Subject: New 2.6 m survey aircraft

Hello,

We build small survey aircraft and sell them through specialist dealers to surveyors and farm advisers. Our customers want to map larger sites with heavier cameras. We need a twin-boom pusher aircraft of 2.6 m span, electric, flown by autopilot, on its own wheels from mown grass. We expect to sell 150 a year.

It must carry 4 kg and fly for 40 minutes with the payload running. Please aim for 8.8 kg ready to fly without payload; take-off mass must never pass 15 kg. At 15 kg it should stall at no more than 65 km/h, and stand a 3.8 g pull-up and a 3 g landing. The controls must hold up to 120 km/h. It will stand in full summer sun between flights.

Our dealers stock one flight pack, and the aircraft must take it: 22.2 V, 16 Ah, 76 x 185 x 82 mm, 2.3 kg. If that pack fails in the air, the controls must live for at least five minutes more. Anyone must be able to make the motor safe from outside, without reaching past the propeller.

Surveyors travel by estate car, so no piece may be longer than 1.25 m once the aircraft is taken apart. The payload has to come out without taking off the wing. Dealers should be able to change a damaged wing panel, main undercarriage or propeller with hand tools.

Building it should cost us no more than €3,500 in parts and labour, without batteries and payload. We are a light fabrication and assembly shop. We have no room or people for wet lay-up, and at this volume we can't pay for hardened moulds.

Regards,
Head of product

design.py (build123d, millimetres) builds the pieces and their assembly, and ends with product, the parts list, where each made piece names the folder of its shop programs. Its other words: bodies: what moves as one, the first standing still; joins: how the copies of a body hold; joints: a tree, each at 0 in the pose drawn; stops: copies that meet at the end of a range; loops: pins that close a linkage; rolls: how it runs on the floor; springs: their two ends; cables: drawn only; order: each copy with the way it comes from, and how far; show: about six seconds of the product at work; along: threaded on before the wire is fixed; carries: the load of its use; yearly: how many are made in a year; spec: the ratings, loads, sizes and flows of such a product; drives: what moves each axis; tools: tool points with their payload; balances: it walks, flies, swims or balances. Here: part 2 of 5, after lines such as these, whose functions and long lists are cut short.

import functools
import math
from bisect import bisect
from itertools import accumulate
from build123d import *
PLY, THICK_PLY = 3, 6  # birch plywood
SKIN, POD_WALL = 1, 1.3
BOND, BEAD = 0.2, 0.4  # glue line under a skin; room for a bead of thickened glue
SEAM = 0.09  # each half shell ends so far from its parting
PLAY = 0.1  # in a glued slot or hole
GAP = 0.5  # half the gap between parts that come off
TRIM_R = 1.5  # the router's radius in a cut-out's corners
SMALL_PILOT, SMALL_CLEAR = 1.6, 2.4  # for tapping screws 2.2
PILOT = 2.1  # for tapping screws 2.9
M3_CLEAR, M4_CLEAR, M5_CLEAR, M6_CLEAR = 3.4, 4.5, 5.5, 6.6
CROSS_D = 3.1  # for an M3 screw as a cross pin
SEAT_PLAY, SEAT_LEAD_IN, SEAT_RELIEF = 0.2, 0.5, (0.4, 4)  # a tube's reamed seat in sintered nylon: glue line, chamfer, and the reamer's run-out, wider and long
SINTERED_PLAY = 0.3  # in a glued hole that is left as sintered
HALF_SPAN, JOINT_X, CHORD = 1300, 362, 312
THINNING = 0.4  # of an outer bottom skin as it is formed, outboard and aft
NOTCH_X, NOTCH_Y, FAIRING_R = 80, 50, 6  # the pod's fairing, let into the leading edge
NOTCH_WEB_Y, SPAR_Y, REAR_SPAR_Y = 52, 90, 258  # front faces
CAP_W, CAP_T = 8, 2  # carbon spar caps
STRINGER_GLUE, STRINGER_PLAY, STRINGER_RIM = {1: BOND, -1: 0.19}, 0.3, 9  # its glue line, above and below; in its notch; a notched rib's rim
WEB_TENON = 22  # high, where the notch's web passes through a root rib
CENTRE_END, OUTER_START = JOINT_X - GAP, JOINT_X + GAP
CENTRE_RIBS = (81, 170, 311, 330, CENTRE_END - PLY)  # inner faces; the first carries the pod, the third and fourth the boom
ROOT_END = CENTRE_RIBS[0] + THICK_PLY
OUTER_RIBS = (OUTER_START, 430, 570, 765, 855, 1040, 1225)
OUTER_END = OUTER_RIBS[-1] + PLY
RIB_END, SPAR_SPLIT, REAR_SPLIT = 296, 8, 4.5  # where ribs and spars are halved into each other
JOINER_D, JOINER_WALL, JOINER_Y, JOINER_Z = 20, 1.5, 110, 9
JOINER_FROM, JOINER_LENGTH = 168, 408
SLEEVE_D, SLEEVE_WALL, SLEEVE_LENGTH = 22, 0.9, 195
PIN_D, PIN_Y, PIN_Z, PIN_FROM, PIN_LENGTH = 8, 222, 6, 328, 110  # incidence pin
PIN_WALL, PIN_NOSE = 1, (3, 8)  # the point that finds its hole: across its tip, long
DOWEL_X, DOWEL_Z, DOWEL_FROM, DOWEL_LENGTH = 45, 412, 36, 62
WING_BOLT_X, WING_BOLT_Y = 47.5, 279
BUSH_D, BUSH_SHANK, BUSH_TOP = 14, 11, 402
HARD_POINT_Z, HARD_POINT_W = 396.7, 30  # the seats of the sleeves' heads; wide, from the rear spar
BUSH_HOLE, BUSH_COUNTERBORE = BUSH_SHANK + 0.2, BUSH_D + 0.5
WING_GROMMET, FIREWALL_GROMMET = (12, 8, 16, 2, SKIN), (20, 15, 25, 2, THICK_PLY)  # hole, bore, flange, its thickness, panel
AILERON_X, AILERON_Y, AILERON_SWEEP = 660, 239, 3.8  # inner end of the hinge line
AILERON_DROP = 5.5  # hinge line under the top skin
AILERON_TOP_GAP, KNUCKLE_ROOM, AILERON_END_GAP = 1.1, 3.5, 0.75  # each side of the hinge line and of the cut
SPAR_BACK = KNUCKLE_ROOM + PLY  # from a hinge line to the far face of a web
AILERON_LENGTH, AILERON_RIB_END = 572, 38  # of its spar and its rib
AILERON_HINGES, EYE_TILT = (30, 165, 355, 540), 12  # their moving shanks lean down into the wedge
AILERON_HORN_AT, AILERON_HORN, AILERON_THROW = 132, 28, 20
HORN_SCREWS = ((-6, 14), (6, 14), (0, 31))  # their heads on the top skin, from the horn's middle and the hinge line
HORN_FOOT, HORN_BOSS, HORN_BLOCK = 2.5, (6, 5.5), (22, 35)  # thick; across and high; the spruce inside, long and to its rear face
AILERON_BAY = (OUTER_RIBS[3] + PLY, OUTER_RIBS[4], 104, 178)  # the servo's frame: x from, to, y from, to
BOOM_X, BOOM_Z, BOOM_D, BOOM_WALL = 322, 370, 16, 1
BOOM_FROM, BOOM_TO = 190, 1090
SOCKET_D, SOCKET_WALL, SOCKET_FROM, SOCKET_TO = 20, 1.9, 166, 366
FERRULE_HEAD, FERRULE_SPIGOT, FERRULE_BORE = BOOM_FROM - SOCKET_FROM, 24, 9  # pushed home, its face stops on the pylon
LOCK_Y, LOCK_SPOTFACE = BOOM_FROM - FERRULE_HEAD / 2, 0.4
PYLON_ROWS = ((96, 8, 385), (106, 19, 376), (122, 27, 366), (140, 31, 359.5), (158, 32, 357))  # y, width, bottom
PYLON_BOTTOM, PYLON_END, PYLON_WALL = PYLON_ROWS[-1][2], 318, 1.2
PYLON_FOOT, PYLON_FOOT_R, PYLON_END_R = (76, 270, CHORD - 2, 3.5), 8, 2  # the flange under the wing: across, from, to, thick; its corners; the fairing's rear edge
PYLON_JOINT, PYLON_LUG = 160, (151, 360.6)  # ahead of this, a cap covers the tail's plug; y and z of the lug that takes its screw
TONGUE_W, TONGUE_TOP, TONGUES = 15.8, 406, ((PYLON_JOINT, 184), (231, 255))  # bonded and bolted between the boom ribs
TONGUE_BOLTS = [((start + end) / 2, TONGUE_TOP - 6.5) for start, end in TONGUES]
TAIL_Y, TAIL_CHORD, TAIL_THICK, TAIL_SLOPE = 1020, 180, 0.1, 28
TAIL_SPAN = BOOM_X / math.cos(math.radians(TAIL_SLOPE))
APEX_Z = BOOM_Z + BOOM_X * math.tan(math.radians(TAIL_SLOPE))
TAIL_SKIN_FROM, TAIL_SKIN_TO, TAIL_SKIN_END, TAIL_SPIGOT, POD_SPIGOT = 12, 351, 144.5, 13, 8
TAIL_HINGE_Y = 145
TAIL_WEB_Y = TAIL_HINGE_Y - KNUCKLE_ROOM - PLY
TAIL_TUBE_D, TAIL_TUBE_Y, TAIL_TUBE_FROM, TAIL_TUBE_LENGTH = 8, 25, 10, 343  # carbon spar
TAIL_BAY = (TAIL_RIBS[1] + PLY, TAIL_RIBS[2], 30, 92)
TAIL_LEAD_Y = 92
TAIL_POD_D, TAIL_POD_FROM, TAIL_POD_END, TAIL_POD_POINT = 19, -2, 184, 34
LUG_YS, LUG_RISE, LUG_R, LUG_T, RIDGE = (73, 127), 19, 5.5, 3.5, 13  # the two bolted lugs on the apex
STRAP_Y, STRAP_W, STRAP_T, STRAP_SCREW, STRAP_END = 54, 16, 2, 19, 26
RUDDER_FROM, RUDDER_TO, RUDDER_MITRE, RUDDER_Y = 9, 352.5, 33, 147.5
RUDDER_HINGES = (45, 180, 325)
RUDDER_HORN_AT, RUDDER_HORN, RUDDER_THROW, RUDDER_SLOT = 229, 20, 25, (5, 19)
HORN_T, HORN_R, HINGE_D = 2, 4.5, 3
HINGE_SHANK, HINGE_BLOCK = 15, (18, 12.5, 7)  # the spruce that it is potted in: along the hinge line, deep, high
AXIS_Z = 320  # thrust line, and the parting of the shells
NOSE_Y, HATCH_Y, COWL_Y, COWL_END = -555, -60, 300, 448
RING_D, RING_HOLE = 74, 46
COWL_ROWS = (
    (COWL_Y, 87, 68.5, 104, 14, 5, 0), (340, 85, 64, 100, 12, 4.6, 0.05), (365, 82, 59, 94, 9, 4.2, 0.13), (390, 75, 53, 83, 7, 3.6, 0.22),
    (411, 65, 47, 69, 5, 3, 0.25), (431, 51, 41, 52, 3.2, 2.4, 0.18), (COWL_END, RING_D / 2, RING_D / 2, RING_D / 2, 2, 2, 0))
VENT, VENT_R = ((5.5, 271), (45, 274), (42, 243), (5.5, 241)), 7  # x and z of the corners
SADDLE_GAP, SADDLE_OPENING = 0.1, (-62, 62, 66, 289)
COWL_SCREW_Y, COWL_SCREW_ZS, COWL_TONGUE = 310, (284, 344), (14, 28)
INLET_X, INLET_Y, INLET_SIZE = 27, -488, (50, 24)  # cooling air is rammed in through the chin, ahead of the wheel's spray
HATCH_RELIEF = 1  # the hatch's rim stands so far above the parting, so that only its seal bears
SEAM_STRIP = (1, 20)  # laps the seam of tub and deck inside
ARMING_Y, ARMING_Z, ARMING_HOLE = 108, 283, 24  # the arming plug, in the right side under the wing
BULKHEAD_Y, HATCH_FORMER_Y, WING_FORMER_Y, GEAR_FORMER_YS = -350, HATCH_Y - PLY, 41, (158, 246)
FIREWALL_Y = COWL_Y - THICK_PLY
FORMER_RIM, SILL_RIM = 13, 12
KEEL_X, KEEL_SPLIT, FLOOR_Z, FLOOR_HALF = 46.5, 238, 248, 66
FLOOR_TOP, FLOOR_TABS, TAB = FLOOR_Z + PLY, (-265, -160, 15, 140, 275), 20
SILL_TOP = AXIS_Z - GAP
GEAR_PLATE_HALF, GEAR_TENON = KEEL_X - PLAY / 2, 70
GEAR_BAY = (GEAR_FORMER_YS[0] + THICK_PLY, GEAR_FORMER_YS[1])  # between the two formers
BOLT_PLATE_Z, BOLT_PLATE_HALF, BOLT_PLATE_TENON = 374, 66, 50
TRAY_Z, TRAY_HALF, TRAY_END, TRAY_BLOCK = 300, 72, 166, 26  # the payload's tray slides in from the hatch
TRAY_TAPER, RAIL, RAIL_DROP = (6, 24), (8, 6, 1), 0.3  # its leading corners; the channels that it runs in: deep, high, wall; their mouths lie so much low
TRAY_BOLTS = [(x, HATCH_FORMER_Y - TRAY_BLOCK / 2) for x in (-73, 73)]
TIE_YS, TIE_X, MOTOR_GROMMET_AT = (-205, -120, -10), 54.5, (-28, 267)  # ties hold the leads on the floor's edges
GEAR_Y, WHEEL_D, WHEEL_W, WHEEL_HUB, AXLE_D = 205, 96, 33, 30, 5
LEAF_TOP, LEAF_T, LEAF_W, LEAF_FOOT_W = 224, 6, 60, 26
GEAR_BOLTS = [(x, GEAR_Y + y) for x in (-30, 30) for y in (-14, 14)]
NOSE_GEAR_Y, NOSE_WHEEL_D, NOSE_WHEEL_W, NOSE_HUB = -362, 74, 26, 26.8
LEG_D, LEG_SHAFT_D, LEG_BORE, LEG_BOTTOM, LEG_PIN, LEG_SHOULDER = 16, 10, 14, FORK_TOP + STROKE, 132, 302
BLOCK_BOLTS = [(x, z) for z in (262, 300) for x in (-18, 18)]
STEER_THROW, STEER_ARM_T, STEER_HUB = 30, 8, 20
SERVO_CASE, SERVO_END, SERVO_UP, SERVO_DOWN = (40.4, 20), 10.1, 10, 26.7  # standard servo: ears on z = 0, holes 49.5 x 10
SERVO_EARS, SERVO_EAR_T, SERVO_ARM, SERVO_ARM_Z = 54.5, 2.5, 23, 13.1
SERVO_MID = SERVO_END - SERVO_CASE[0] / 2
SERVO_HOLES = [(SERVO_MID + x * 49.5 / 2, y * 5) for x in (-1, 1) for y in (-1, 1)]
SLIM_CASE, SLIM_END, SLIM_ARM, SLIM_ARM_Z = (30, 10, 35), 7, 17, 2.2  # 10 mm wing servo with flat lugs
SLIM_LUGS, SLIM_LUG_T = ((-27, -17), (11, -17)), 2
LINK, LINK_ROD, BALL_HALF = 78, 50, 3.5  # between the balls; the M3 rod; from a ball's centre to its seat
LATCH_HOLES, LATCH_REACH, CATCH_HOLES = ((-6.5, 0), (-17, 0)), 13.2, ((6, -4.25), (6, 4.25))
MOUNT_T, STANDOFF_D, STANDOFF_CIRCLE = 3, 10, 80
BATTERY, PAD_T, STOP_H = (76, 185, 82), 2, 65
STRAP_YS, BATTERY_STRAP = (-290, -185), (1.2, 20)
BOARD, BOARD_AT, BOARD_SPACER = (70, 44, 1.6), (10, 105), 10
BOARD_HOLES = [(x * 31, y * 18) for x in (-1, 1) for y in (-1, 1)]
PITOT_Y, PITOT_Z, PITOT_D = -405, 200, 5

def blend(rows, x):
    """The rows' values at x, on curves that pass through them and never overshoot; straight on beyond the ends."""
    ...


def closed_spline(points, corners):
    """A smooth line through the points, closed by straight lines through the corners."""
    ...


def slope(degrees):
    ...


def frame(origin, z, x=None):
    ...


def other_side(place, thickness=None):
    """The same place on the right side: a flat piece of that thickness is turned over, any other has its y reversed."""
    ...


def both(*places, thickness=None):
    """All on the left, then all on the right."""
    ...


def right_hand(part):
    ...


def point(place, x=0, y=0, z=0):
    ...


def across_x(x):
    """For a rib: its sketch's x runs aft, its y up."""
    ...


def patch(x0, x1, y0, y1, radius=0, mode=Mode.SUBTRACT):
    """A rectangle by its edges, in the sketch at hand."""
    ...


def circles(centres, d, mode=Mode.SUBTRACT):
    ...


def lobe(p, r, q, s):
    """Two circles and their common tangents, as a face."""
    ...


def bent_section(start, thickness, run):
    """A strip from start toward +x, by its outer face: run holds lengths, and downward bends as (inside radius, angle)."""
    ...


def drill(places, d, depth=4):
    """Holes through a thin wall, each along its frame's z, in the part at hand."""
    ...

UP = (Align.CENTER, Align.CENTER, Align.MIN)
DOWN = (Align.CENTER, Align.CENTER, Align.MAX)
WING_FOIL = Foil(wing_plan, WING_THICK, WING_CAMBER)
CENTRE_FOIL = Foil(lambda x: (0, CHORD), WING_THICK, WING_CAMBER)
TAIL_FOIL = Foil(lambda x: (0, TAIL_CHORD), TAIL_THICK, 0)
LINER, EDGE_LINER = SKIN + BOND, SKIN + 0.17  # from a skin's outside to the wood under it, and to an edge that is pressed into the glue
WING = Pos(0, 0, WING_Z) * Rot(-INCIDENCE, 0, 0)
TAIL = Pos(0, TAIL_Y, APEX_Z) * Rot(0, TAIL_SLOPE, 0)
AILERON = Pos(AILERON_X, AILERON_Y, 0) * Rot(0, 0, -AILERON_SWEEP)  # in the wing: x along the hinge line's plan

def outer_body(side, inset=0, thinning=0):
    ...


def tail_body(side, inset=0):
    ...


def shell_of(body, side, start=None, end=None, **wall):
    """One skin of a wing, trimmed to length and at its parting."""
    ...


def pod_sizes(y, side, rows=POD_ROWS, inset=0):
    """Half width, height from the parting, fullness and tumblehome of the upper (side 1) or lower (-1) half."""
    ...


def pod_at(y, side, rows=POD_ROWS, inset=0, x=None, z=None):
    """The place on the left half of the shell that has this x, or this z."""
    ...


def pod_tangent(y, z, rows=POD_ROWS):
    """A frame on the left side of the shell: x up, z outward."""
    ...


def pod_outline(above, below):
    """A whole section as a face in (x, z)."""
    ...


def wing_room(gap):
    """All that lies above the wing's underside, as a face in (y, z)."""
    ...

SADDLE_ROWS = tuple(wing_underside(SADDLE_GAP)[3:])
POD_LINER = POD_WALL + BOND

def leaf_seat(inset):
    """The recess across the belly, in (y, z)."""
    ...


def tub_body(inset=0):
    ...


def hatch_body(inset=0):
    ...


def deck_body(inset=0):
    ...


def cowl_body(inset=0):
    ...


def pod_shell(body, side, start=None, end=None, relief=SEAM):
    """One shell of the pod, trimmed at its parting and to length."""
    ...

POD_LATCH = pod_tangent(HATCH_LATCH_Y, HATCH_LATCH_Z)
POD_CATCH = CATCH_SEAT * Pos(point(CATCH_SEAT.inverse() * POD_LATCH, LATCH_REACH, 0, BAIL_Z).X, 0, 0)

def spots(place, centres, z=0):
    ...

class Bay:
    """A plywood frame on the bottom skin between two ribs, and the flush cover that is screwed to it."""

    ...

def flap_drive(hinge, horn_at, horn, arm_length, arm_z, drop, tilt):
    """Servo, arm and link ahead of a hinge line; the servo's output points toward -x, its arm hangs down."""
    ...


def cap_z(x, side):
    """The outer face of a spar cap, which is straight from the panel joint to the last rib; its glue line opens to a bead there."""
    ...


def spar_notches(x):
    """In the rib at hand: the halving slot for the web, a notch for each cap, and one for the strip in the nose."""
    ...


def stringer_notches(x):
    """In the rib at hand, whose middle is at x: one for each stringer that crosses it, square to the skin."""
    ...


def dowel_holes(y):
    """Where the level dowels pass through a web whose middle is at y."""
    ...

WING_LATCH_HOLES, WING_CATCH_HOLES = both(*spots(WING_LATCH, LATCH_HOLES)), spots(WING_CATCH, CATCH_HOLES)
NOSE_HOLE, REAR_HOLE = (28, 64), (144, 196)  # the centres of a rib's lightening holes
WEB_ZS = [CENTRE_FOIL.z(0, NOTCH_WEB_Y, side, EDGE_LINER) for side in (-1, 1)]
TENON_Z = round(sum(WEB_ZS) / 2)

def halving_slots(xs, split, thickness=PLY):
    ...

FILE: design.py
def make_notch_web():
    """It takes the pod's weight from the dowels, is tenoned through both root ribs and bonded to both skins."""
    half = CENTRE_RIBS[0] - PLAY / 2
    with BuildPart() as web:
        with BuildSketch():
            patch(-half, half, *WEB_ZS, mode=Mode.ADD)
            patch(-ROOT_END, ROOT_END, TENON_Z - WEB_TENON / 2, TENON_Z + WEB_TENON / 2, mode=Mode.ADD)
            circles(dowel_holes(NOTCH_WEB_Y + THICK_PLY / 2), PIN_D + 0.4)
        extrude(amount=THICK_PLY)
    return web.part


def hard_point_corner(aft, side, inset=EDGE_LINER):
    """From the seats' middle: a point within a skin, so far behind the rear spar."""
    y = REAR_SPAR_Y + PLY + PLAY / 2 + aft
    at = point(WING, 0, y, CENTRE_FOIL.z(0, y, side, inset))
    return round(at.Y - WING_BOLT_Y, 2), round(at.Z - HARD_POINT_Z, 2)


HARD_POINT_LENGTH = 2 * CENTRE_RIBS[0] - PLAY
HARD_POINT_SECTION = [hard_point_corner(0, -1), hard_point_corner(HARD_POINT_W, -1, SKIN + BEAD),  # its lower glue line opens to a bead aft
                      hard_point_corner(HARD_POINT_W, 1), hard_point_corner(0, 1)]
HARD_POINT_TOP = HARD_POINT_SECTION[-1][1]


def make_hard_point():
    """It fills the wing between the root ribs, and hands the bolts' pull to the rear spar and both skins."""
    with BuildPart() as block:
        add(wedge(HARD_POINT_SECTION, HARD_POINT_LENGTH))
        with Locations(*((x, 0, HARD_POINT_TOP) for x in (-WING_BOLT_X, WING_BOLT_X))):
            CounterBoreHole(BUSH_HOLE / 2, BUSH_COUNTERBORE / 2, HARD_POINT_TOP)
    return block.part


BUSH_LENGTH, BUSH_HEAD = BUSH_TOP - BOLT_PLATE_Z - THICK_PLY, BUSH_TOP - HARD_POINT_Z


def make_bolt_sleeve():
    """Its head holds the hard point down, and its foot stands on the pod's bolt plate, so that the bolt can't crush the wing."""
    with BuildPart() as sleeve:
        Cylinder(BUSH_D / 2, BUSH_HEAD, align=DOWN)
        Cylinder(BUSH_SHANK / 2, BUSH_LENGTH, align=DOWN)
        rims = sleeve.edges().filter_by(GeomType.CIRCLE).sort_by(Axis.Z)
        chamfer([rims[0], rims[-1]], 0.5)
        Hole(M6_CLEAR / 2)
    return sleeve.part


def tube(d, wall, length):
    with BuildPart() as piece:
        with BuildSketch():
            Circle(d / 2)
            if wall:
                Circle(d / 2 - wall, mode=Mode.SUBTRACT)
        extrude(amount=length)
    return piece.part


def make_joiner_sleeve():
    return tube(SLEEVE_D, SLEEVE_WALL, SLEEVE_LENGTH)


def make_boom_socket():
    with BuildPart() as socket:
        add(tube(SOCKET_D, SOCKET_WALL, SOCKET_TO - SOCKET_FROM))
        drill([frame((0, SOCKET_D / 2, LOCK_Y - SOCKET_FROM), (0, 1, 0))], M3_CLEAR)
    return socket.part


def make_pin_nose():
    """Bonded into the incidence pin's inner end."""
    with BuildPart() as nose:
        Cone(PIN_NOSE[0] / 2, PIN_D / 2 - PLAY, PIN_NOSE[1], align=DOWN)
        Cylinder(PIN_D / 2 - PIN_WALL - PLAY / 2, PIN_D, align=UP)
        chamfer(nose.edges().sort_by(Axis.Z)[-1], 0.5)
    return nose.part


def pylon_body(inset, end):
    rows = PYLON_ROWS[1 if inset else 0:]
    with BuildPart() as body:
        for y, width, bottom in rows:
            with BuildSketch(Plane.XZ.offset(-y)):
                patch(inset - width / 2, width / 2 - inset, bottom + inset * (1 if y == rows[-1][0] else 1.3), TONGUE_TOP + 12 + inset, 0.35 * width - inset, Mode.ADD)
        loft()
        extrude(body.faces().sort_by(Axis.Y)[-1], amount=end - rows[-1][0], dir=(0, 1, 0))
    return body.part


def under_wing():
    """What a pylon leaves to the wing, in (y, z)."""
    with BuildSketch(Plane.YZ) as room:
        add(wing_room(SEAM))
    return room.sketch


CAP_SEAT, INSERT_D, INSERT_LENGTH = Pos(0, PYLON_LUG[0], PYLON_LUG[1] - 2), 4, 4  # for the cap's screw, and the insert that takes it


def tube_seat(shoulder, d, length):
    """A reamed seat for a bonded tube, along z from the frame of its shoulder, in the part at hand."""
    r = (d + SEAT_PLAY) / 2
    with Locations(shoulder):
        Cylinder(r, length, align=UP, mode=Mode.SUBTRACT)
        Cylinder(r + SEAT_RELIEF[0] / 2, SEAT_RELIEF[1], align=UP, mode=Mode.SUBTRACT)
        with Locations((0, 0, length)):
            Cone(r, r + SEAT_LEAD_IN, SEAT_LEAD_IN, align=DOWN, mode=Mode.SUBTRACT)


def pylon_foot():
    """The flange that follows the wing's underside."""
    across, start, end, thick = PYLON_FOOT
    with BuildPart() as foot:
        with BuildSketch(Plane.XY.offset(BOOM_Z)):
            patch(-across / 2, across / 2, start, end, PYLON_FOOT_R, Mode.ADD)
        extrude(amount=TONGUE_TOP - BOOM_Z)
        with BuildSketch(Plane.YZ):
            add(wing_room(SEAM + thick))
        extrude(amount=across, both=True, mode=Mode.INTERSECT)
    return foot.part


def make_pylon():
    """The fairing under the wing that carries a boom socket; x = 0 is the boom's axis."""
    foot, inside, flange = BOOM_Z + SOCKET_D / 2 + 1.5, PYLON_ROWS[-1][1] / 2 - PYLON_WALL, pylon_foot()
    with BuildPart() as room:
        add(pylon_body(PYLON_WALL, CHORD - 2))
        split(bisect_by=Plane((0, SOCKET_FROM + 1, 0), z_dir=(0, 1, 0)))
        with Locations(*[(0, y, BOOM_Z) for y in (TONGUES[0][1] - 1.25, TONGUES[1][0] + 1.25, TONGUES[1][1] - 1.25)]):  # bulkheads
            Box(40, 2.5, 120, mode=Mode.SUBTRACT)
        with Locations(frame((0, SOCKET_FROM, BOOM_Z), (0, 1, 0))):  # collar for the lock screw
            Cylinder(SOCKET_D / 2 + 2.2, FERRULE_HEAD, align=UP, mode=Mode.SUBTRACT)
    with BuildPart() as pylon:
        add(pylon_body(0, PYLON_END))
        fillet(pylon.faces().sort_by(Axis.Y)[-1].edges(), PYLON_END_R)
        split(bisect_by=Plane((0, PYLON_JOINT, 0), z_dir=(0, 1, 0)))
        add(flange)
        add(room.part, mode=Mode.SUBTRACT)
        extrude(under_wing(), amount=PYLON_FOOT[0], both=True, mode=Mode.SUBTRACT)
        with BuildSketch(Plane.XY.offset(foot)):
            for start, end in TONGUES:
                patch(-TONGUE_W / 2, TONGUE_W / 2, start + 0.2, end - 0.2, 1.5, Mode.ADD)
                for near, far in ((start + 2.8, start + 7.5), (end - 7.5, end - 2.8)):
                    patch(2.2 - TONGUE_W / 2, TONGUE_W / 2 - 2.2, near, far, 1)
        extrude(amount=TONGUE_TOP - foot)
        drill([frame((0, y, z), (1, 0, 0)) for y, z in TONGUE_BOLTS], M4_CLEAR, TONGUE_W)
        with BuildSketch(Plane.XY.offset(PYLON_LUG[1])):
            patch(-4.5, 4.5, PYLON_LUG[0], PYLON_JOINT, mode=Mode.ADD)
            circles([(0, PYLON_LUG[0])], 9, Mode.ADD)
            circles([(0, PYLON_LUG[0])], INSERT_D)
        extrude(amount=INSERT_LENGTH + 0.5)
        with Locations(*[(side * (inside - 1.1), PYLON_JOINT - 2, BOOM_Z + 7) for side in (-1, 1)]):  # cheeks that locate the cap
            Box(1.6, 4, 12)
        tube_seat(frame((0, SOCKET_FROM, BOOM_Z), (0, 1, 0)), SOCKET_D, PYLON_END - SOCKET_FROM)
        with Locations(frame((0, SOCKET_FROM, BOOM_Z), (0, 1, 0))):
            Cylinder(6, SOCKET_FROM - PYLON_JOINT, align=DOWN, mode=Mode.SUBTRACT)  # the tail's plug comes through here
        drill([Pos(0, LOCK_Y, PYLON_BOTTOM)], M3_CLEAR, 6)
        drill([Pos(0, LOCK_Y, PYLON_BOTTOM)], 6.5, LOCK_SPOTFACE)
    return pylon.part


def make_pylon_cap():
    """The fairing's nose comes off downward, and bares the tail servo's plug."""
    with BuildPart() as room:
        add(pylon_body(PYLON_WALL, PYLON_JOINT + 2))
        with Locations((0, PYLON_LUG[0], PYLON_LUG[1])):  # boss for the screw
            Cylinder(4.5, 10, align=DOWN, mode=Mode.SUBTRACT)
    with BuildPart() as cap:
        add(pylon_body(0, PYLON_JOINT - BOND))
        add(room.part, mode=Mode.SUBTRACT)
        extrude(under_wing(), amount=30, both=True, mode=Mode.SUBTRACT)
        drill([CAP_SEAT], M3_CLEAR)
        with Locations(CAP_SEAT):
            Cylinder(3.25, 3, align=DOWN, mode=Mode.SUBTRACT)
    return cap.part


# ================================================================ Outer wings and ailerons
def on_aileron(s, n, side, inset=LINER):
    """The height of a skin, or of the wood under it, at s along the hinge line and n behind it."""
    at = point(AILERON, s, n)
    return WING_FOIL.z(at.X, at.Y, side, inset)


def hinge_z(s):
    root, tip = (on_aileron(at, 0, 1, 0) - AILERON_DROP for at in (0, AILERON_LENGTH))
    return root + (tip - root) * s / AILERON_LENGTH


AILERON_HINGE = AILERON * Pos(0, 0, hinge_z(0)) * Rot(0, math.degrees(math.atan(hinge_z(0) - hinge_z(1))), 0)  # in the wing
WING_BAY = Bay(WING_FOIL, *AILERON_BAY)
AILERON_SERVO, AILERON_ARM, AILERON_LINK = flap_drive(AILERON_HINGE, AILERON_HORN_AT, AILERON_HORN, SERVO_ARM, SERVO_ARM_Z, AILERON_HORN - SERVO_ARM, 3)


def outer_cutouts(side):
    gap = AILERON_TOP_GAP if side > 0 else KNUCKLE_ROOM
    flare = [(AILERON_LENGTH + 18, -gap), (AILERON_LENGTH + 38, -KNUCKLE_ROOM)] if side > 0 else []  # room for the aileron's rounded end
    with BuildSketch() as aileron:
        Polygon((-AILERON_END_GAP, -gap), *flare, (AILERON_LENGTH + 60, -KNUCKLE_ROOM), (AILERON_LENGTH + 60, 62), (-AILERON_END_GAP, 62), align=None)
        fillet(aileron.vertices().sort_by_distance((0, 0))[0], TRIM_R + 0.1)
    with BuildSketch() as cuts:
        add(AILERON * aileron.face())
        if side < 0:
            WING_BAY.opening()
    return cuts.sketch


@functools.cache
def make_left_top_skin():
    with BuildPart() as skin:
        add(shell_of(outer_body, 1, OUTER_START))
        extrude(outer_cutouts(1), amount=50, both=True, mode=Mode.SUBTRACT)
        drill(WING_CATCH_HOLES, SMALL_CLEAR)
    return skin.part


@functools.cache
def make_left_bottom_skin():
    with BuildPart() as skin:
        add(shell_of(outer_body, -1, OUTER_START, thinning=THINNING))
        extrude(outer_cutouts(-1), amount=50, both=True, mode=Mode.SUBTRACT)
    return skin.part


def make_right_top_skin():
    return right_hand(make_left_top_skin())


def make_right_bottom_skin():
    return right_hand(make_left_bottom_skin())


def make_outer_rib(number):
    x = OUTER_RIBS[number]
    thin = x + PLY
    spar = AILERON_Y - (thin - AILERON_X) * slope(AILERON_SWEEP) - (KNUCKLE_ROOM + PLY) / math.cos(math.radians(AILERON_SWEEP))
    joined = x < JOINER_FROM + JOINER_LENGTH
    with BuildPart() as rib:
        with BuildSketch():
            add(WING_FOIL.rib(thin, spar if number else RIB_END))
            spar_notches(x)
            stringer_notches(x + PLY / 2)
            if joined:
                circles([(JOINER_Y, JOINER_Z)], JOINER_D + PLAY)
            if x < PIN_FROM + PIN_LENGTH:
                circles([(PIN_Y, PIN_Z)], PIN_D + PLAY)
            for ends in ((WING_FOIL.edges(thin)[0] + 26, 66), (REAR_HOLE[0] if joined else 118, min(REAR_HOLE[1], WING_FOIL.along_chord(thin, 0.66)))):
                add(WING_FOIL.lightening(thin, *ends, rim=STRINGER_RIM), mode=Mode.SUBTRACT)
        extrude(amount=PLY)
    return rib.part


def make_outer_spar():
    with BuildPart() as web:
        with BuildSketch():
            Polygon(*((x, cap_z(x, side) - side * CAP_T) for x, side in ((OUTER_START, -1), (OUTER_END, -1), (OUTER_END, 1), (OUTER_START, 1))), align=None)
            halving_slots(OUTER_RIBS, SPAR_SPLIT)
            for start, end, count in zip(OUTER_RIBS[3:], OUTER_RIBS[4:], (2, 5, 5)):  # lightened where the shear is small
                circles([(start + (end + PLY - start) * (k + 0.5) / count, SPAR_SPLIT) for k in range(count)], 16)
        extrude(amount=PLY)
    return web.part


def outer_cap(side):
    """The frame of an outer panel's cap: z along the span."""
    start, end = (Vector(x, SPAR_Y + PLY / 2, cap_z(x, side) - side * (CAP_T / 2 - 0.01)) for x in (OUTER_START + PLAY, OUTER_END))
    return frame(start, end - start, (0, 1, 0))


def hinge_spar(start, rear_face, tilt=0):
    """A web along the hinge line, from skin to skin, with holes for the hinges' shanks."""
    with BuildPart() as web:
        with BuildSketch():
            Polygon(*((s, on_aileron(s, rear_face, side, EDGE_LINER)) for s, side in ((start, -1), (AILERON_LENGTH, -1), (AILERON_LENGTH, 1), (start, 1))), align=None)
            circles([(s, hinge_z(s) - (rear_face - PLY / 2) * slope(tilt)) for s in AILERON_HINGES], round(HINGE_D + PLAY + 1.1 * PLY * slope(tilt), 1))
        extrude(amount=PLY)
    return web.part


def make_outer_rear_spar():
    front = point(AILERON, 0, -KNUCKLE_ROOM - PLY)
    return hinge_spar((OUTER_START + PLY - front.X) / math.cos(math.radians(AILERON_SWEEP)), -KNUCKLE_ROOM)


def make_aileron_spar():
    return hinge_spar(AILERON_END_GAP + PLY, SPAR_BACK, EYE_TILT)


def make_hinge_block():
    """Ahead of a rear spar, it takes the rest of a hinge's fixed shank."""
    with BuildPart() as block:
        with Locations((0, -SPAR_BACK - HINGE_BLOCK[1] / 2, 0)):
            Box(*HINGE_BLOCK)
        drill([frame((0, 0, 0), (0, 1, 0))], HINGE_D + PLAY, 30)
    return block.part


def wedge(section, length):
    """A length of bevelled strip, about x = 0."""
    with BuildPart() as block:
        with BuildSketch(Plane.YZ):
            Polygon(*section, align=None)
        extrude(amount=length / 2, both=True)
    return block.part


def aileron_section(s, length, end):
    """The room between the aileron's skins, from its spar to end, in (n, height over the hinge line)."""
    room = lambda n, side: side * min(side * (on_aileron(at, n, side) - hinge_z(at)) for at in (s - length / 2, s + length / 2))
    return [(n, round(room(n, side), 2)) for n, side in ((SPAR_BACK, -1), (end, -1), (end, 1), (SPAR_BACK, 1))]


EYE = Rot(-EYE_TILT, 0, 0)
EYE_BLOCK = [(SPAR_BACK, -7.5), (SPAR_BACK + HINGE_BLOCK[1], -6.8), (SPAR_BACK + HINGE_BLOCK[1], -0.5), (SPAR_BACK, 2.5)]


def make_aileron_hinge_block():  # behind the aileron's spar, for a hinge's moving shank
    with BuildPart() as block:
        add(wedge(EYE_BLOCK, HINGE_BLOCK[0]))
        drill([EYE * frame((0, 0, 0), (0, 1, 0))], HINGE_D + PLAY, 30)
    return block.part


def trailing_rib(s, start):
    with BuildPart() as rib:
        with BuildSketch():
            Polygon(*((n, on_aileron(s + PLY, n, side)) for n, side in ((start, -1), (AILERON_RIB_END, -1), (AILERON_RIB_END, 1), (start, 1))), align=None)
        extrude(amount=PLY)
    return rib.part


def make_closing_rib():  # shuts the wing beside the aileron
    return trailing_rib(-AILERON_END_GAP - PLY, -KNUCKLE_ROOM)


def make_aileron_rib():
    return trailing_rib(AILERON_END_GAP, KNUCKLE_ROOM)


@functools.cache
def aileron_body(side, inset=0):
    return outer_body(side, inset).transform_shape(Matrix(AILERON.inverse().wrapped.Transformation()))


def aileron_skin(side):
    with BuildPart() as skin:
        add(shell_of(aileron_body, side, AILERON_END_GAP))
        split(bisect_by=Plane((0, AILERON_TOP_GAP if side > 0 else KNUCKLE_ROOM, 0), z_dir=(0, 1, 0)))
    return skin.part


HORN_MID = AILERON_HORN_AT + HORN_T / 2
HORN = AILERON.inverse() * AILERON_HINGE * Pos(HORN_MID, 0, 0)  # on the hinge line, in the aileron


def on_skin(ds, n, side):
    """A point on the aileron's outside, in the horn's frame."""
    return point(HORN.inverse(), HORN_MID + ds, n, on_aileron(HORN_MID + ds, n, side, 0))


HORN_UP = Vector(1, 0, 0).cross(on_skin(0, HORN_SCREWS[-1][1], 1) - on_skin(0, HORN_SCREWS[0][1], 1)).normalized()
HORN_HEADS = [frame(on_skin(ds, n, 1), HORN_UP) for ds, n in HORN_SCREWS]
HORN_SEAT = Plane(on_skin(0, 20, -1) - Vector(0, 0, 0.03), x_dir=(1, 0, 0), z_dir=Vector(1, 0, 0).cross(on_skin(0, 10, -1) - on_skin(0, 30, -1)))
HORN_FEET = [frame(HORN_SEAT.intersect(Axis(head.position, HORN_UP)), -HORN_UP) for head in HORN_HEADS]


def horn_holes(side):
    return [HORN * place for place in (HORN_HEADS if side > 0 else HORN_FEET)]


@functools.cache
def make_left_aileron_top_skin():
    with BuildPart() as skin:
        add(aileron_skin(1))
        drill(horn_holes(1), SMALL_CLEAR)
    return skin.part


@functools.cache
def make_left_aileron_bottom_skin():
    with BuildPart() as skin:
        add(aileron_skin(-1))
        drill(horn_holes(-1), SMALL_CLEAR)
    return skin.part


def make_right_aileron_top_skin():
    return right_hand(make_left_aileron_top_skin())


def make_right_aileron_bottom_skin():
    return right_hand(make_left_aileron_bottom_skin())


def horn(length, tongue, tops, shoulder):
    """A control horn: x aft of the hinge line, y up from it. The tongue is bonded in, the eye stands under the line."""
    with BuildPart() as piece:
        with BuildSketch():
            Polygon((tongue[0], shoulder), (-0.7 * HORN_R, 0.7 * HORN_R - length), (0.6 * HORN_R, -0.78 * HORN_R - length), (tongue[1], shoulder),
                    (tongue[1], tops[1]), (tongue[0], tops[0]), align=None)
            circles([(0, -length)], 2 * HORN_R, Mode.ADD)
            circles([(0, -length)], CROSS_D)
        extrude(amount=HORN_T)
    return piece.part


def make_horn_block():
    """Fills the aileron where the horn's screws pass through it."""
    with BuildPart() as block:
        add(wedge(aileron_section(HORN_MID, *HORN_BLOCK), HORN_BLOCK[0]))
        drill(HORN_HEADS, SMALL_CLEAR, 20)
    return block.part


def make_aileron_horn():
    """A blade on a three-cornered foot, which three screws from the top draw against the aileron."""
    feet = [HORN_SEAT.to_local_coords(foot.position) for foot in HORN_FEET]
    with BuildPart() as piece:
        with BuildSketch(Plane.YZ):
            add(lobe((0, -AILERON_HORN), HORN_R, (16, -11), 9))
        extrude(amount=HORN_T / 2, both=True)
        with Locations(*HORN_FEET):
            with Locations((0, 0, -1)):
                Cylinder(HORN_BOSS[0] / 2, HORN_BOSS[1] + 1, align=UP)
        split(bisect_by=HORN_SEAT)
        with BuildSketch(HORN_SEAT):
            Polygon(*((at.X, at.Y) for at in feet[::-1]), align=None)
            offset(amount=HORN_BOSS[0] / 2 + 0.7)
        extrude(amount=HORN_FOOT, dir=HORN_SEAT.z_dir)
        drill(HORN_FEET, SMALL_PILOT, HORN_BOSS[1] + 1)
        drill([frame((0, 0, -AILERON_HORN), (1, 0, 0))], CROSS_D)
    return piece.part


@functools.cache
def make_left_aileron_cover():
    with BuildPart() as posts:  # the servo's ears are screwed to these
        with BuildSketch(Plane(AILERON_SERVO)):
            for end in (-1, 1):
                patch(SERVO_MID + end * (SERVO_CASE[0] / 2 + 0.4), SERVO_MID + end * (SERVO_EARS / 2 + 1.5), -SERVO_CASE[1] / 2, 16, mode=Mode.ADD)
            circles(SERVO_HOLES, PILOT)
        extrude(amount=-8)
        split(bisect_by=Plane(WING_BAY.place).offset(-0.5))
    with BuildPart() as cover:
        add(WING_BAY.make_lid(outer_body(-1), AILERON_ARM))
        add(posts.part)
    return cover.part


def make_right_aileron_cover():
    return right_hand(make_left_aileron_cover())


def make_aileron_servo_frame():
    return WING_BAY.make_frame()


# ================================================================ Booms and tail
TAIL_HINGE = Pos(0, TAIL_HINGE_Y, 0)  # in the tail
FIN_BAY = Bay(TAIL_FOIL, *TAIL_BAY)
TAIL_SERVO, TAIL_ARM, TAIL_LINK = flap_drive(TAIL_HINGE, RUDDER_HORN_AT, RUDDER_HORN, SLIM_ARM, SLIM_ARM_Z, 0, 0)
SLIM_SCREWS = [TAIL_SERVO * Pos(x, -SLIM_LUG_T / 2, z) * Rot(90, 0, 0) for x, z in SLIM_LUGS]
STRAP_SEAT = frame((STRAP_SCREW, STRAP_Y, TAIL_FOIL.z(0, STRAP_Y, -1) - 0.02), (0, 0, -1))
BOOM_SEAT = BOOM_TO - TAIL_Y - TAIL_POD_FROM
UPRIGHT = TAIL.inverse() * Pos(0, TAIL_Y, APEX_Z)  # the product's axes at the apex, in the tail

def make_ferrule():
    """Bonded into the boom's front end, it takes the lock screw, so that the carbon isn't drilled."""
    with BuildPart() as ferrule:
        Cylinder(BOOM_D / 2, FERRULE_HEAD, align=DOWN)
        Cylinder(BOOM_D / 2 - BOOM_WALL - PLAY / 2, FERRULE_SPIGOT, align=UP)
        rims = ferrule.edges().filter_by(GeomType.CIRCLE).sort_by(Axis.Z)
        chamfer([rims[0], rims[-1]], 0.8)
        Cylinder(FERRULE_BORE / 2, 100, mode=Mode.SUBTRACT)
        drill([frame((0, BOOM_D / 2, -FERRULE_HEAD / 2), (0, 1, 0))], 3, 6)  # M3
    return ferrule.part


def tail_skin(side):
    with BuildPart() as skin:
        add(shell_of(tail_body, side, TAIL_SKIN_FROM, TAIL_SKIN_TO))
        split(bisect_by=Plane((0, TAIL_SKIN_END, 0), z_dir=(0, -1, 0)))
    return skin.part


def make_tail_top_skin():
    return tail_skin(1)


def tail_cutouts():
    with BuildSketch() as cuts:
        FIN_BAY.opening()
    return cuts.sketch


@functools.cache
def make_left_tail_bottom_skin():
    with BuildPart() as skin:
        add(tail_skin(-1))
        extrude(tail_cutouts(), amount=20, both=True, mode=Mode.SUBTRACT)
        drill([STRAP_SEAT], SMALL_CLEAR)
    return skin.part


def make_right_tail_bottom_skin():
    return right_hand(make_left_tail_bottom_skin())


def tail_rib_face(*holes, play=PLAY):
    with BuildSketch() as rib:
        add(TAIL_FOIL.outline(0, TAIL_WEB_Y, LINER))
        circles([(TAIL_TUBE_Y, 0)], TAIL_TUBE_D + play)
        for ends in holes:
            add(TAIL_FOIL.lightening(0, *ends), mode=Mode.SUBTRACT)
    return rib.sketch


def make_tail_rib():
    with BuildPart() as rib:
        extrude(tail_rib_face((42, 62), (80, 124)), amount=PLY)
    return rib.part


def make_tail_rear_spar():
    half = TAIL_FOIL.z(0, TAIL_WEB_Y + PLY, 1, LINER)
    with BuildPart() as web:
        with BuildSketch():
            patch(TAIL_SKIN_FROM, TAIL_SKIN_TO, -half, half, mode=Mode.ADD)
            circles([(s, 0) for s in RUDDER_HINGES], HINGE_D + PLAY)
        extrude(amount=PLY)
    return web.part


def make_tail_pod():
    """The pointed sleeve on the boom's end, with the stub that the tail's skins are bonded to."""
    shoulder, r = TAIL_SKIN_TO + BOND, TAIL_POD_D / 2
    with BuildPart() as pod:
        with BuildSketch():
            with BuildLine():
                Polyline((TAIL_SPAN, TAIL_POD_END), (TAIL_SPAN, TAIL_POD_FROM), (TAIL_SPAN + r, TAIL_POD_FROM), (TAIL_SPAN + r, TAIL_POD_END - TAIL_POD_POINT))
                Spline((TAIL_SPAN + r, TAIL_POD_END - TAIL_POD_POINT), (TAIL_SPAN + 0.6 * r, TAIL_POD_END - 8), (TAIL_SPAN, TAIL_POD_END), tangents=((0, 1), (-1, 0)))
            make_face()
        revolve(axis=Axis((TAIL_SPAN, 0, 0), (0, 1, 0)))
        extrude(across_x(shoulder) * TAIL_FOIL.outline(0, TAIL_SKIN_END), amount=TAIL_SPAN - shoulder, dir=(1, 0, 0))
        extrude(across_x(shoulder) * tail_rib_face(play=SINTERED_PLAY), amount=POD_SPIGOT, dir=(-1, 0, 0))
        for ends in ((38, 68), (82, 126)):
            extrude(across_x(shoulder + 3.5) * TAIL_FOIL.lightening(0, *ends), amount=2 * POD_SPIGOT, dir=(-1, 0, 0), mode=Mode.SUBTRACT)
        tube_seat(frame((TAIL_SPAN, BOOM_TO - TAIL_Y, 0), (0, -1, 0)), BOOM_D, BOOM_SEAT)
        with Locations(frame((TAIL_SPAN, BOOM_TO - TAIL_Y, 0), (0, 1, 0))):
            Cylinder(BOOM_D / 2 - BOOM_WALL, TAIL_POD_END - TAIL_POD_POINT - BOOM_TO + TAIL_Y, align=UP, mode=Mode.SUBTRACT)
        with BuildSketch(Plane.YZ.offset(shoulder)):
            circles([(TAIL_TUBE_Y, 0)], TAIL_TUBE_D + SINTERED_PLAY, Mode.ADD)
        extrude(amount=TAIL_TUBE_FROM + TAIL_TUBE_LENGTH + BOND - shoulder, mode=Mode.SUBTRACT)
        with BuildSketch(Plane.YZ.offset(shoulder)):  # the servo's lead turns into the boom
            with Locations((TAIL_LEAD_Y - 2, 0)):
                SlotOverall(20, 6)
        extrude(amount=TAIL_SPAN - shoulder, mode=Mode.SUBTRACT)
    return pod.part


@functools.cache
def make_left_apex_fitting():
    shoulder = TAIL_SKIN_FROM - BOND
    with BuildPart() as fitting:
        extrude(across_x(shoulder) * TAIL_FOIL.outline(0, TAIL_SKIN_END), amount=2 * shoulder, dir=(-1, 0, 0))
        extrude(across_x(shoulder) * tail_rib_face(play=SINTERED_PLAY), amount=TAIL_SPIGOT, dir=(1, 0, 0))
        for ends in ((38, 44), (66, 90), (102, 126)):
            extrude(across_x(0) * TAIL_FOIL.lightening(0, *ends), amount=3 * shoulder, both=True, mode=Mode.SUBTRACT)
        split(bisect_by=Plane(UPRIGHT * across_x(0)))
        with BuildSketch(Plane(UPRIGHT * across_x(0))):
            Polygon((LUG_YS[0] - 22, 4), (TAIL_SKIN_END - 1, 4), (TAIL_SKIN_END - 1, RIDGE - 3), (LUG_YS[1], RIDGE), (LUG_YS[0], RIDGE + 1), (LUG_YS[0] - 22, 9), align=None)
            for y in LUG_YS:
                add(lobe((y, LUG_RISE), LUG_R, (y, RIDGE - 1.5), LUG_R + 1.5))
            circles([(y, LUG_RISE) for y in LUG_YS], M3_CLEAR)
        extrude(amount=LUG_T)
        with BuildSketch(Plane.YZ.offset(shoulder)):
            circles([(TAIL_TUBE_Y, 0)], TAIL_TUBE_D + SINTERED_PLAY, Mode.ADD)
        extrude(amount=TAIL_TUBE_FROM - BOND - shoulder, mode=Mode.SUBTRACT)
        drill([STRAP_SEAT], SMALL_PILOT, 11)
    return fitting.part


def make_right_apex_fitting():
    return right_hand(make_left_apex_fitting())


STRAP_BEND = (STRAP_T, 2 * TAIL_SLOPE)
STRAP_LEG = STRAP_END + STRAP_SEAT.position.Z * slope(TAIL_SLOPE) - 2 * STRAP_T * slope(TAIL_SLOPE)
STRAP = TAIL * Pos(STRAP_END, STRAP_Y, STRAP_SEAT.position.Z) * Rot(0, 0, 180)
STRAP_SEATS = both(TAIL * STRAP_SEAT)


def make_apex_strap():
    with BuildPart() as strap:
        extrude(Plane.XZ * bent_section((0, 0), STRAP_T, [STRAP_LEG, STRAP_BEND, STRAP_LEG]), amount=STRAP_W / 2, both=True)
        drill([STRAP.inverse() * seat for seat in STRAP_SEATS], SMALL_CLEAR, 2)
    return strap.part


RUDDER_SECTION = [(y - TAIL_HINGE_Y, side * round(TAIL_FOIL.z(0, y, 1), 1)) for y, side in ((RUDDER_Y, -1), (TAIL_CHORD, -1), (TAIL_CHORD, 1), (RUDDER_Y, 1))]
RUDDER_HOLE_DEPTH = HINGE_SHANK + 1


def rudder_slot():
    with BuildSketch() as slot:
        with Locations((RUDDER_HORN_AT + HORN_T / 2, sum(RUDDER_SLOT) / 2)):
            SlotCenterToCenter(RUDDER_SLOT[1] - RUDDER_SLOT[0], HORN_T + PLAY, rotation=90)
    return slot.sketch


def make_ruddervator():
    front = RUDDER_SECTION[0][0]
    with BuildPart() as flap:
        with BuildSketch(Plane.YZ):
            Polygon(*RUDDER_SECTION, align=None)
        extrude(amount=RUDDER_TO)
        split(bisect_by=Plane((RUDDER_FROM, front, 0), z_dir=(1, -slope(RUDDER_MITRE), 0)))  # clears the other one at the apex
        drill([frame((s, front, 0), (0, 1, 0)) for s in RUDDER_HINGES], HINGE_D + 0.05, RUDDER_HOLE_DEPTH)
        extrude(rudder_slot(), amount=10, both=True, mode=Mode.SUBTRACT)
    return flap.part


def make_ruddervator_horn():
    (front, root), (back, edge) = RUDDER_SECTION[3], RUDDER_SECTION[2]
    return horn(RUDDER_HORN, RUDDER_SLOT, [root + (edge - root) * (n - front) / (back - front) for n in RUDDER_SLOT], -root - 0.5)


@functools.cache
def make_left_tail_cover():
    with BuildPart() as cover:
        add(FIN_BAY.make_lid(tail_body(-1), TAIL_ARM))
        with Locations(*[screw * Pos(0, 0, -SLIM_LUG_T) for screw in SLIM_SCREWS]):  # posts under the servo's lugs
            Cylinder(3.2, -FIN_BAY.place.position.Z - SLIM_LUG_T / 2 + 0.5, align=DOWN)
            Cylinder(SMALL_PILOT / 2, 5.8, align=DOWN, mode=Mode.SUBTRACT)
    return cover.part


def make_right_tail_cover():
    return right_hand(make_left_tail_cover())


def make_tail_servo_frame():
    return FIN_BAY.make_frame()


# ================================================================ Pod shells
POD_LATCH_HOLES, POD_CATCH_HOLES = both(*spots(POD_LATCH, LATCH_HOLES)), both(*spots(POD_CATCH, CATCH_HOLES))
COWL_SCREWS = both(*(pod_tangent(COWL_SCREW_Y, z, COWL_ROWS) for z in COWL_SCREW_ZS))
DOWEL_HOLES = [frame((x, NOTCH_Y, DOWEL_Z), (0, 1, 0)) for x in (-DOWEL_X, DOWEL_X)]
DOWEL_CLEAR = PIN_D + 0.5
ARMING = other_side(pod_tangent(ARMING_Y, ARMING_Z))
ARMING_SEAT = ARMING * Pos(0, 0, -POD_LINER - 0.2 - THICK_PLY)  # the inner face of the plate that carries the socket


def tub_cutouts():
    with BuildSketch() as cuts:
        circles([(0, NOSE_GEAR_Y)], LEG_D + 2, Mode.ADD)
        circles([(0, PITOT_Y)], PITOT_D + 0.5, Mode.ADD)
        circles(GEAR_BOLTS, M5_CLEAR, Mode.ADD)
        with Locations((-INLET_X, INLET_Y), (INLET_X, INLET_Y)):
            SlotOverall(*INLET_SIZE, rotation=90)
    return cuts.sketch


def make_tub():
    with BuildPart() as tub:
        add(pod_shell(tub_body, -1, end=COWL_Y - SEAM))
        extrude(tub_cutouts(), amount=AXIS_Z, dir=(0, 0, 1), mode=Mode.SUBTRACT)
        drill(POD_LATCH_HOLES, SMALL_CLEAR)
        drill([ARMING], ARMING_HOLE)
    return tub.part


def make_hatch():
    with BuildPart() as hatch:
        add(pod_shell(hatch_body, 1, end=HATCH_Y - 2 * GAP, relief=HATCH_RELIEF))
        drill(POD_CATCH_HOLES, SMALL_CLEAR)
    return hatch.part


def deck_cutouts():
    with BuildSketch() as cuts:
        patch(*SADDLE_OPENING, 8, Mode.ADD)
    return cuts.sketch


def make_deck():
    with BuildPart() as deck:
        add(pod_shell(deck_body, 1, HATCH_Y, COWL_Y - SEAM))
        extrude(deck_cutouts(), amount=2 * AXIS_Z, dir=(0, 0, 1), mode=Mode.SUBTRACT)
        drill(DOWEL_HOLES, DOWEL_CLEAR)
    return deck.part


def cowl_cutouts():
    """The ring's opening and the two vents, in (x, z)."""
    with BuildSketch() as cuts:
        Polygon(*VENT[::-1], align=None)
        fillet(cuts.vertices(), VENT_R)
        mirror(about=Plane.YZ)
        circles([(0, AXIS_Z)], RING_HOLE, Mode.ADD)
    return cuts.sketch


def make_cowl():
    with BuildPart() as cowl:
        add(pod_shell(cowl_body, 0, COWL_Y + 2 * SEAM))
        extrude(Plane.XZ * cowl_cutouts(), amount=2 * COWL_END, dir=(0, 1, 0), mode=Mode.SUBTRACT)
        drill(COWL_SCREWS, SMALL_CLEAR)
    return cowl.part


# ================================================================ Pod frame
def former_outline(y, thickness, inset=POD_LINER):
    """The section that fits inside the shells at both faces of a former."""
    return pod_outline(*([min(pair) for pair in zip(*(pod_sizes(at, side, inset=inset) for at in (y, y + thickness)))] for side in (1, -1)))


def under_saddle(y, thickness):
    return min(blend(SADDLE_ROWS, at)[0] for at in (y, y + thickness)) - POD_WALL - BEAD


SEAM_YS = (HATCH_FORMER_Y + THICK_PLY + PLAY, FIREWALL_Y - PLAY)
SEAM_ENDS = [Vector(pod_at(y, -1, inset=POD_LINER, z=AXIS_Z - SEAM_STRIP[1] / 2).X, y, AXIS_Z) for y in SEAM_YS]
SEAM_LAP = frame(SEAM_ENDS[0], Vector(0, 0, 1).cross(SEAM_ENDS[1] - SEAM_ENDS[0]), SEAM_ENDS[1] - SEAM_ENDS[0])  # x aft, z inward
RAIL_X, RAIL_LENGTH = TRAY_HALF + GAP + RAIL[2], TRAY_END - HATCH_FORMER_Y  # the back of its web
RAIL_PLACE = frame((RAIL_X, HATCH_FORMER_Y, TRAY_Z - RAIL[2] + RAIL[1] / 2 - RAIL_DROP), (0, RAIL_LENGTH, RAIL_DROP), (0, RAIL_DROP, -RAIL_LENGTH))  # z aft, y inward


def make_seam_strip():
    with BuildPart() as strip:
        with BuildSketch():
            patch(0, math.floor(SEAM_YS[1] - SEAM_YS[0]), -SEAM_STRIP[1] / 2, SEAM_STRIP[1] / 2, 1, Mode.ADD)
        extrude(amount=SEAM_STRIP[0])
    return strip.part


def make_tray_rail():
    deep, high, wall = RAIL
    with BuildPart() as rail:
        with BuildSketch():
            patch(-high / 2, high / 2, 0, deep, mode=Mode.ADD)
            patch(wall - high / 2, high / 2 - wall, wall, deep)
        extrude(amount=RAIL_LENGTH)
    return rail.part


def former_face(y, thickness, top=None, window_top=None, inset=POD_LINER, runners=False):
    """A former with its halving slots for the keels; a ring if it has a window, whose sill carries the floor and whose sides may hold the tray's rails."""
    if window_top:
        with BuildSketch() as window:
            add(former_outline(y, thickness, POD_LINER + FORMER_RIM))
            patch(-110, 110, FLOOR_Z, window_top, mode=Mode.INTERSECT)
            if runners:
                middle = point(RAIL_PLACE, z=y + thickness / 2 - HATCH_FORMER_Y).Z
                for side in (-1, 1):
                    patch(side * (RAIL_X - RAIL[0]), side * 110, middle - 12, middle + 9, 2)
                patch(-RAIL_X - PLAY / 2, RAIL_X + PLAY / 2, middle - (RAIL[1] + PLAY) / 2, middle + (RAIL[1] + PLAY) / 2, mode=Mode.ADD)
    with BuildSketch() as former:
        add(former_outline(y, thickness, inset))
        if top:
            patch(-110, 110, top, 500)
            fillet(former.vertices().group_by(Axis.Y)[-1], 3)
        if window_top:
            add(window.sketch, mode=Mode.SUBTRACT)
        for side in (-1, 1):
            patch(side * (KEEL_X - PLAY / 2), side * (KEEL_X + PLY + PLAY / 2), 200, KEEL_SPLIT)
            if SEAM_YS[0] < y < SEAM_YS[1]:
                lap = point(SEAM_LAP, y + thickness - SEAM_YS[0], 0, SEAM_STRIP[0] + 0.03).X
                patch(side * lap, side * 110, AXIS_Z - SEAM_STRIP[1] / 2 - PLAY, AXIS_Z + SEAM_STRIP[1] / 2 + PLAY)
        if y in GEAR_FORMER_YS:
            mortise(GEAR_TENON, GEAR_PLATE_Z)
    return former.sketch


STEER_LINK_Z = SILL_TOP + SERVO_ARM_Z - BALL_HALF
STEER_ARM_Z = STEER_LINK_Z - BALL_HALF - STEER_ARM_T


def make_nose_bulkhead():
    with BuildPart() as bulkhead:
        with BuildSketch():
            add(former_face(BULKHEAD_Y, THICK_PLY, SILL_TOP - PLY))
            circles(BLOCK_BOLTS, M4_CLEAR)
            circles([(-52, 283), (52, 283)], 44)
        extrude(amount=THICK_PLY)
    return bulkhead.part


def battery_stop(thickness):
    """The heads of the bearing block's bolts lie sunk in its holes."""
    with BuildPart() as stop:
        with BuildSketch():
            patch(-BATTERY[0] / 2, BATTERY[0] / 2, FLOOR_TOP, FLOOR_TOP + STOP_H, 3, Mode.ADD)
            circles(BLOCK_BOLTS, 11)
        extrude(amount=thickness)
    return stop.part


def make_battery_stop():
    return battery_stop(THICK_PLY)


def make_stop_pad():
    return battery_stop(PAD_T)


def make_hatch_former():
    with BuildPart() as former:
        extrude(former_face(HATCH_FORMER_Y, THICK_PLY, window_top=500, runners=True), amount=THICK_PLY)
    return former.part


def make_wing_former():
    saddle = under_saddle(WING_FORMER_Y, THICK_PLY)
    with BuildPart() as former:
        with BuildSketch():
            add(former_face(WING_FORMER_Y, THICK_PLY, window_top=saddle - FORMER_RIM, runners=True))
            for side in (-1, 1):  # its middle stands up in the fairing
                patch(side * (NOTCH_X - 5), side * 110, saddle, 500)
            fillet([v for v in former.vertices() if abs(v.Y - saddle) < 0.01 and abs(v.X) > NOTCH_X], 3)
            circles([(-DOWEL_X, DOWEL_Z), (DOWEL_X, DOWEL_Z)], DOWEL_CLEAR)
        extrude(amount=THICK_PLY)
    return former.part


def make_front_gear_former():
    saddle = under_saddle(GEAR_FORMER_YS[0], THICK_PLY)
    with BuildPart() as former:
        extrude(former_face(GEAR_FORMER_YS[0], THICK_PLY, saddle, saddle - FORMER_RIM, runners=True), amount=THICK_PLY)
    return former.part


def mortise(width, z):
    """For the tenon of a level plate whose underside is at z, in the sketch at hand."""
    patch(-(width + PLAY) / 2, (width + PLAY) / 2, z - PLAY / 2, z + THICK_PLY + PLAY / 2)


def make_rear_gear_former():
    with BuildPart() as former:
        with BuildSketch():
            add(former_face(GEAR_FORMER_YS[1], THICK_PLY, under_saddle(GEAR_FORMER_YS[1], THICK_PLY), BOLT_PLATE_Z - 10))
            mortise(BOLT_PLATE_TENON, BOLT_PLATE_Z)
        extrude(amount=THICK_PLY)
    return former.part


def ring_of(d):
    """Four places on a circle, at 45 degrees to the axes."""
    return [(x * d / 8**0.5, y * d / 8**0.5) for x, y in ((1, 1), (-1, 1), (-1, -1), (1, -1))]


STANDOFFS = [(x, AXIS_Z + z) for x, z in ring_of(STANDOFF_CIRCLE)]
TONGUE_UNDER = Pos(0, 0, -POD_LINER - 0.3 - THICK_PLY)
TONGUE_FROM = -7  # its rear end, from the screw


def make_firewall():
    with BuildPart() as firewall:
        with BuildSketch():
            add(former_face(FIREWALL_Y, THICK_PLY, under_saddle(FIREWALL_Y, THICK_PLY), inset=POD_WALL + 0.9 * BOND))
            mortise(BOLT_PLATE_TENON, BOLT_PLATE_Z)
            circles(STANDOFFS, M4_CLEAR)
            circles([(0, AXIS_Z)], 40)  # cooling air
            patch(-10, 52, FLOOR_TOP + 4, FLOOR_TOP + 28, 10)
            circles([MOTOR_GROMMET_AT], FIREWALL_GROMMET[0])
            for screw in COWL_SCREWS:  # notches for the cowl's tongues
                seat = Plane(screw * TONGUE_UNDER)
                near = seat.origin + seat.y_dir * ((FIREWALL_Y - seat.origin.Y) / seat.y_dir.Y)
                with Locations(Location((near.X, near.Z), math.degrees(math.atan2(seat.z_dir.Z, seat.z_dir.X)))):
                    with Locations((5 - 0.3, 0)):
                        Rectangle(10, COWL_TONGUE[0] + 2 * PLAY, mode=Mode.SUBTRACT)
        extrude(amount=THICK_PLY)
    return firewall.part


def make_cowl_tongue():
    with BuildPart() as tongue:
        with BuildSketch():
            patch(-COWL_TONGUE[0] / 2, COWL_TONGUE[0] / 2, TONGUE_FROM, TONGUE_FROM + COWL_TONGUE[1], 2, Mode.ADD)
            circles([(0, 0)], SMALL_PILOT)
        extrude(amount=THICK_PLY)
    return tongue.part


DOUBLER_Z = LEAF_TOP + POD_WALL + 0.03  # bedded in glue on the leaf's seat
GEAR_PLATE_Z = DOUBLER_Z + THICK_PLY
FORMER_YS = (BULKHEAD_Y, HATCH_FORMER_Y, WING_FORMER_Y, *GEAR_FORMER_YS, FIREWALL_Y)


def make_keel():
    ys = [BULKHEAD_Y + (COWL_Y - BULKHEAD_Y) * k / 20 for k in range(21)]
    belly = [Vector(y, pod_at(y, -1, inset=POD_WALL + PLAY, x=KEEL_X + PLY).Z) for y in ys]
    with BuildPart() as keel:
        with BuildSketch():
            add(Face(closed_spline(belly, [Vector(COWL_Y, FLOOR_Z), Vector(BULKHEAD_Y, FLOOR_Z)])))
            for y in FLOOR_TABS:
                patch(y - TAB / 2, y + TAB / 2, FLOOR_Z - 1, FLOOR_TOP, mode=Mode.ADD)
            for y in FORMER_YS:
                patch(y - PLAY / 2, y + THICK_PLY + PLAY / 2, KEEL_SPLIT, FLOOR_TOP)
            add(leaf_seat(POD_WALL + 1), mode=Mode.SUBTRACT)
            with Locations(*[(y, 235) for y in (-200, -115, -8, 104)]):
                SlotOverall(66, 11, mode=Mode.SUBTRACT)
        extrude(amount=PLY)
    return keel.part


STRAP_X = (BATTERY[0] + BATTERY_STRAP[0]) / 2
BOARD_SCREWS = [(BOARD_AT[0] + x, BOARD_AT[1] + y) for x, y in BOARD_HOLES]


def make_floor():
    with BuildPart() as floor:
        with BuildSketch():
            patch(-FLOOR_HALF, FLOOR_HALF, BULKHEAD_Y + THICK_PLY, FIREWALL_Y, mode=Mode.ADD)
            for side in (-1, 1):
                for y in FLOOR_TABS:
                    patch(side * (KEEL_X - PLAY / 2), side * (KEEL_X + PLY + PLAY / 2), y - (TAB + PLAY) / 2, y + (TAB + PLAY) / 2)
                with Locations(*[(side * STRAP_X, y) for y in STRAP_YS]):
                    SlotOverall(BATTERY_STRAP[1] + 5, 3, rotation=90, mode=Mode.SUBTRACT)
                with Locations(*[(side * (TIE_X - 1.5), y) for y in TIE_YS]):
                    SlotOverall(8, 3, rotation=90, mode=Mode.SUBTRACT)
            for start, end in ((-322, -262), (-250, -226), (-214, -154)):  # lightened under the battery
                patch(-24, 24, start, end, 8)
            patch(-34, 34, 256, 286, 8)
            patch(-12, 32, 90, 120, 8)  # under the servo board
            circles(BOARD_SCREWS, M3_CLEAR)
        extrude(amount=PLY)
    return floor.part


TEE_NUTS = {5: (17, 6.5), 6: (19, 7.7)}  # flange and barrel


def make_payload_tray():
    """Its ears stop on the hatch former, and are bolted to the two blocks there."""
    front, ear = HATCH_FORMER_Y - TRAY_BLOCK, TRAY_BOLTS[1][0] + 10
    with BuildPart() as tray:
        with BuildSketch():
            side = [(TRAY_HALF, front), (TRAY_HALF, TRAY_END - TRAY_TAPER[1]), (TRAY_HALF - TRAY_TAPER[0], TRAY_END)]
            Polygon(*side, *((-x, y) for x, y in side[::-1]), align=None)
            patch(-ear, ear, front, HATCH_FORMER_Y - GAP, 4, Mode.ADD)
            patch(-58, 58, front - 10, HATCH_FORMER_Y - 3, 6)  # leaves room for the hand at the battery's plug
            circles(TRAY_BOLTS, M5_CLEAR + GAP)
            for y in (-8, 104):
                patch(-26, 26, y - 38, y + 38, 10)
                with Locations((-56, y), (56, y)):  # for the payload's straps
                    SlotOverall(BATTERY_STRAP[1] + 5, 3, rotation=90, mode=Mode.SUBTRACT)
        extrude(amount=PLY)
    return tray.part


def make_tray_block():
    with BuildPart() as block:
        with BuildSketch():
            Rectangle(TRAY_BLOCK, TRAY_BLOCK)
            circles([(0, 0)], TEE_NUTS[5][1] + PLAY)
        extrude(amount=THICK_PLY)
    return block.part


def make_gear_plate():
    """Let in between the keels, and tenoned through both gear formers, which take the landing's lift and drag into the shell."""
    with BuildPart() as plate:
        with BuildSketch():
            patch(-GEAR_PLATE_HALF, GEAR_PLATE_HALF, *GEAR_BAY, mode=Mode.ADD)
            patch(-GEAR_TENON / 2, GEAR_TENON / 2, GEAR_BAY[0] - THICK_PLY, GEAR_BAY[1] + THICK_PLY, mode=Mode.ADD)
            circles(GEAR_BOLTS, TEE_NUTS[5][1] + PLAY)
        extrude(amount=THICK_PLY)
    return plate.part


def make_gear_doubler():
    """Under the gear plate, on the flat of the leaf's seat."""
    with BuildPart() as doubler:
        with BuildSketch():
            patch(-GEAR_PLATE_HALF, GEAR_PLATE_HALF, GEAR_Y - LEAF_W / 2 + 1, GEAR_Y + LEAF_W / 2 - 1, mode=Mode.ADD)
            circles(GEAR_BOLTS, M5_CLEAR)
        extrude(amount=THICK_PLY)
    return doubler.part
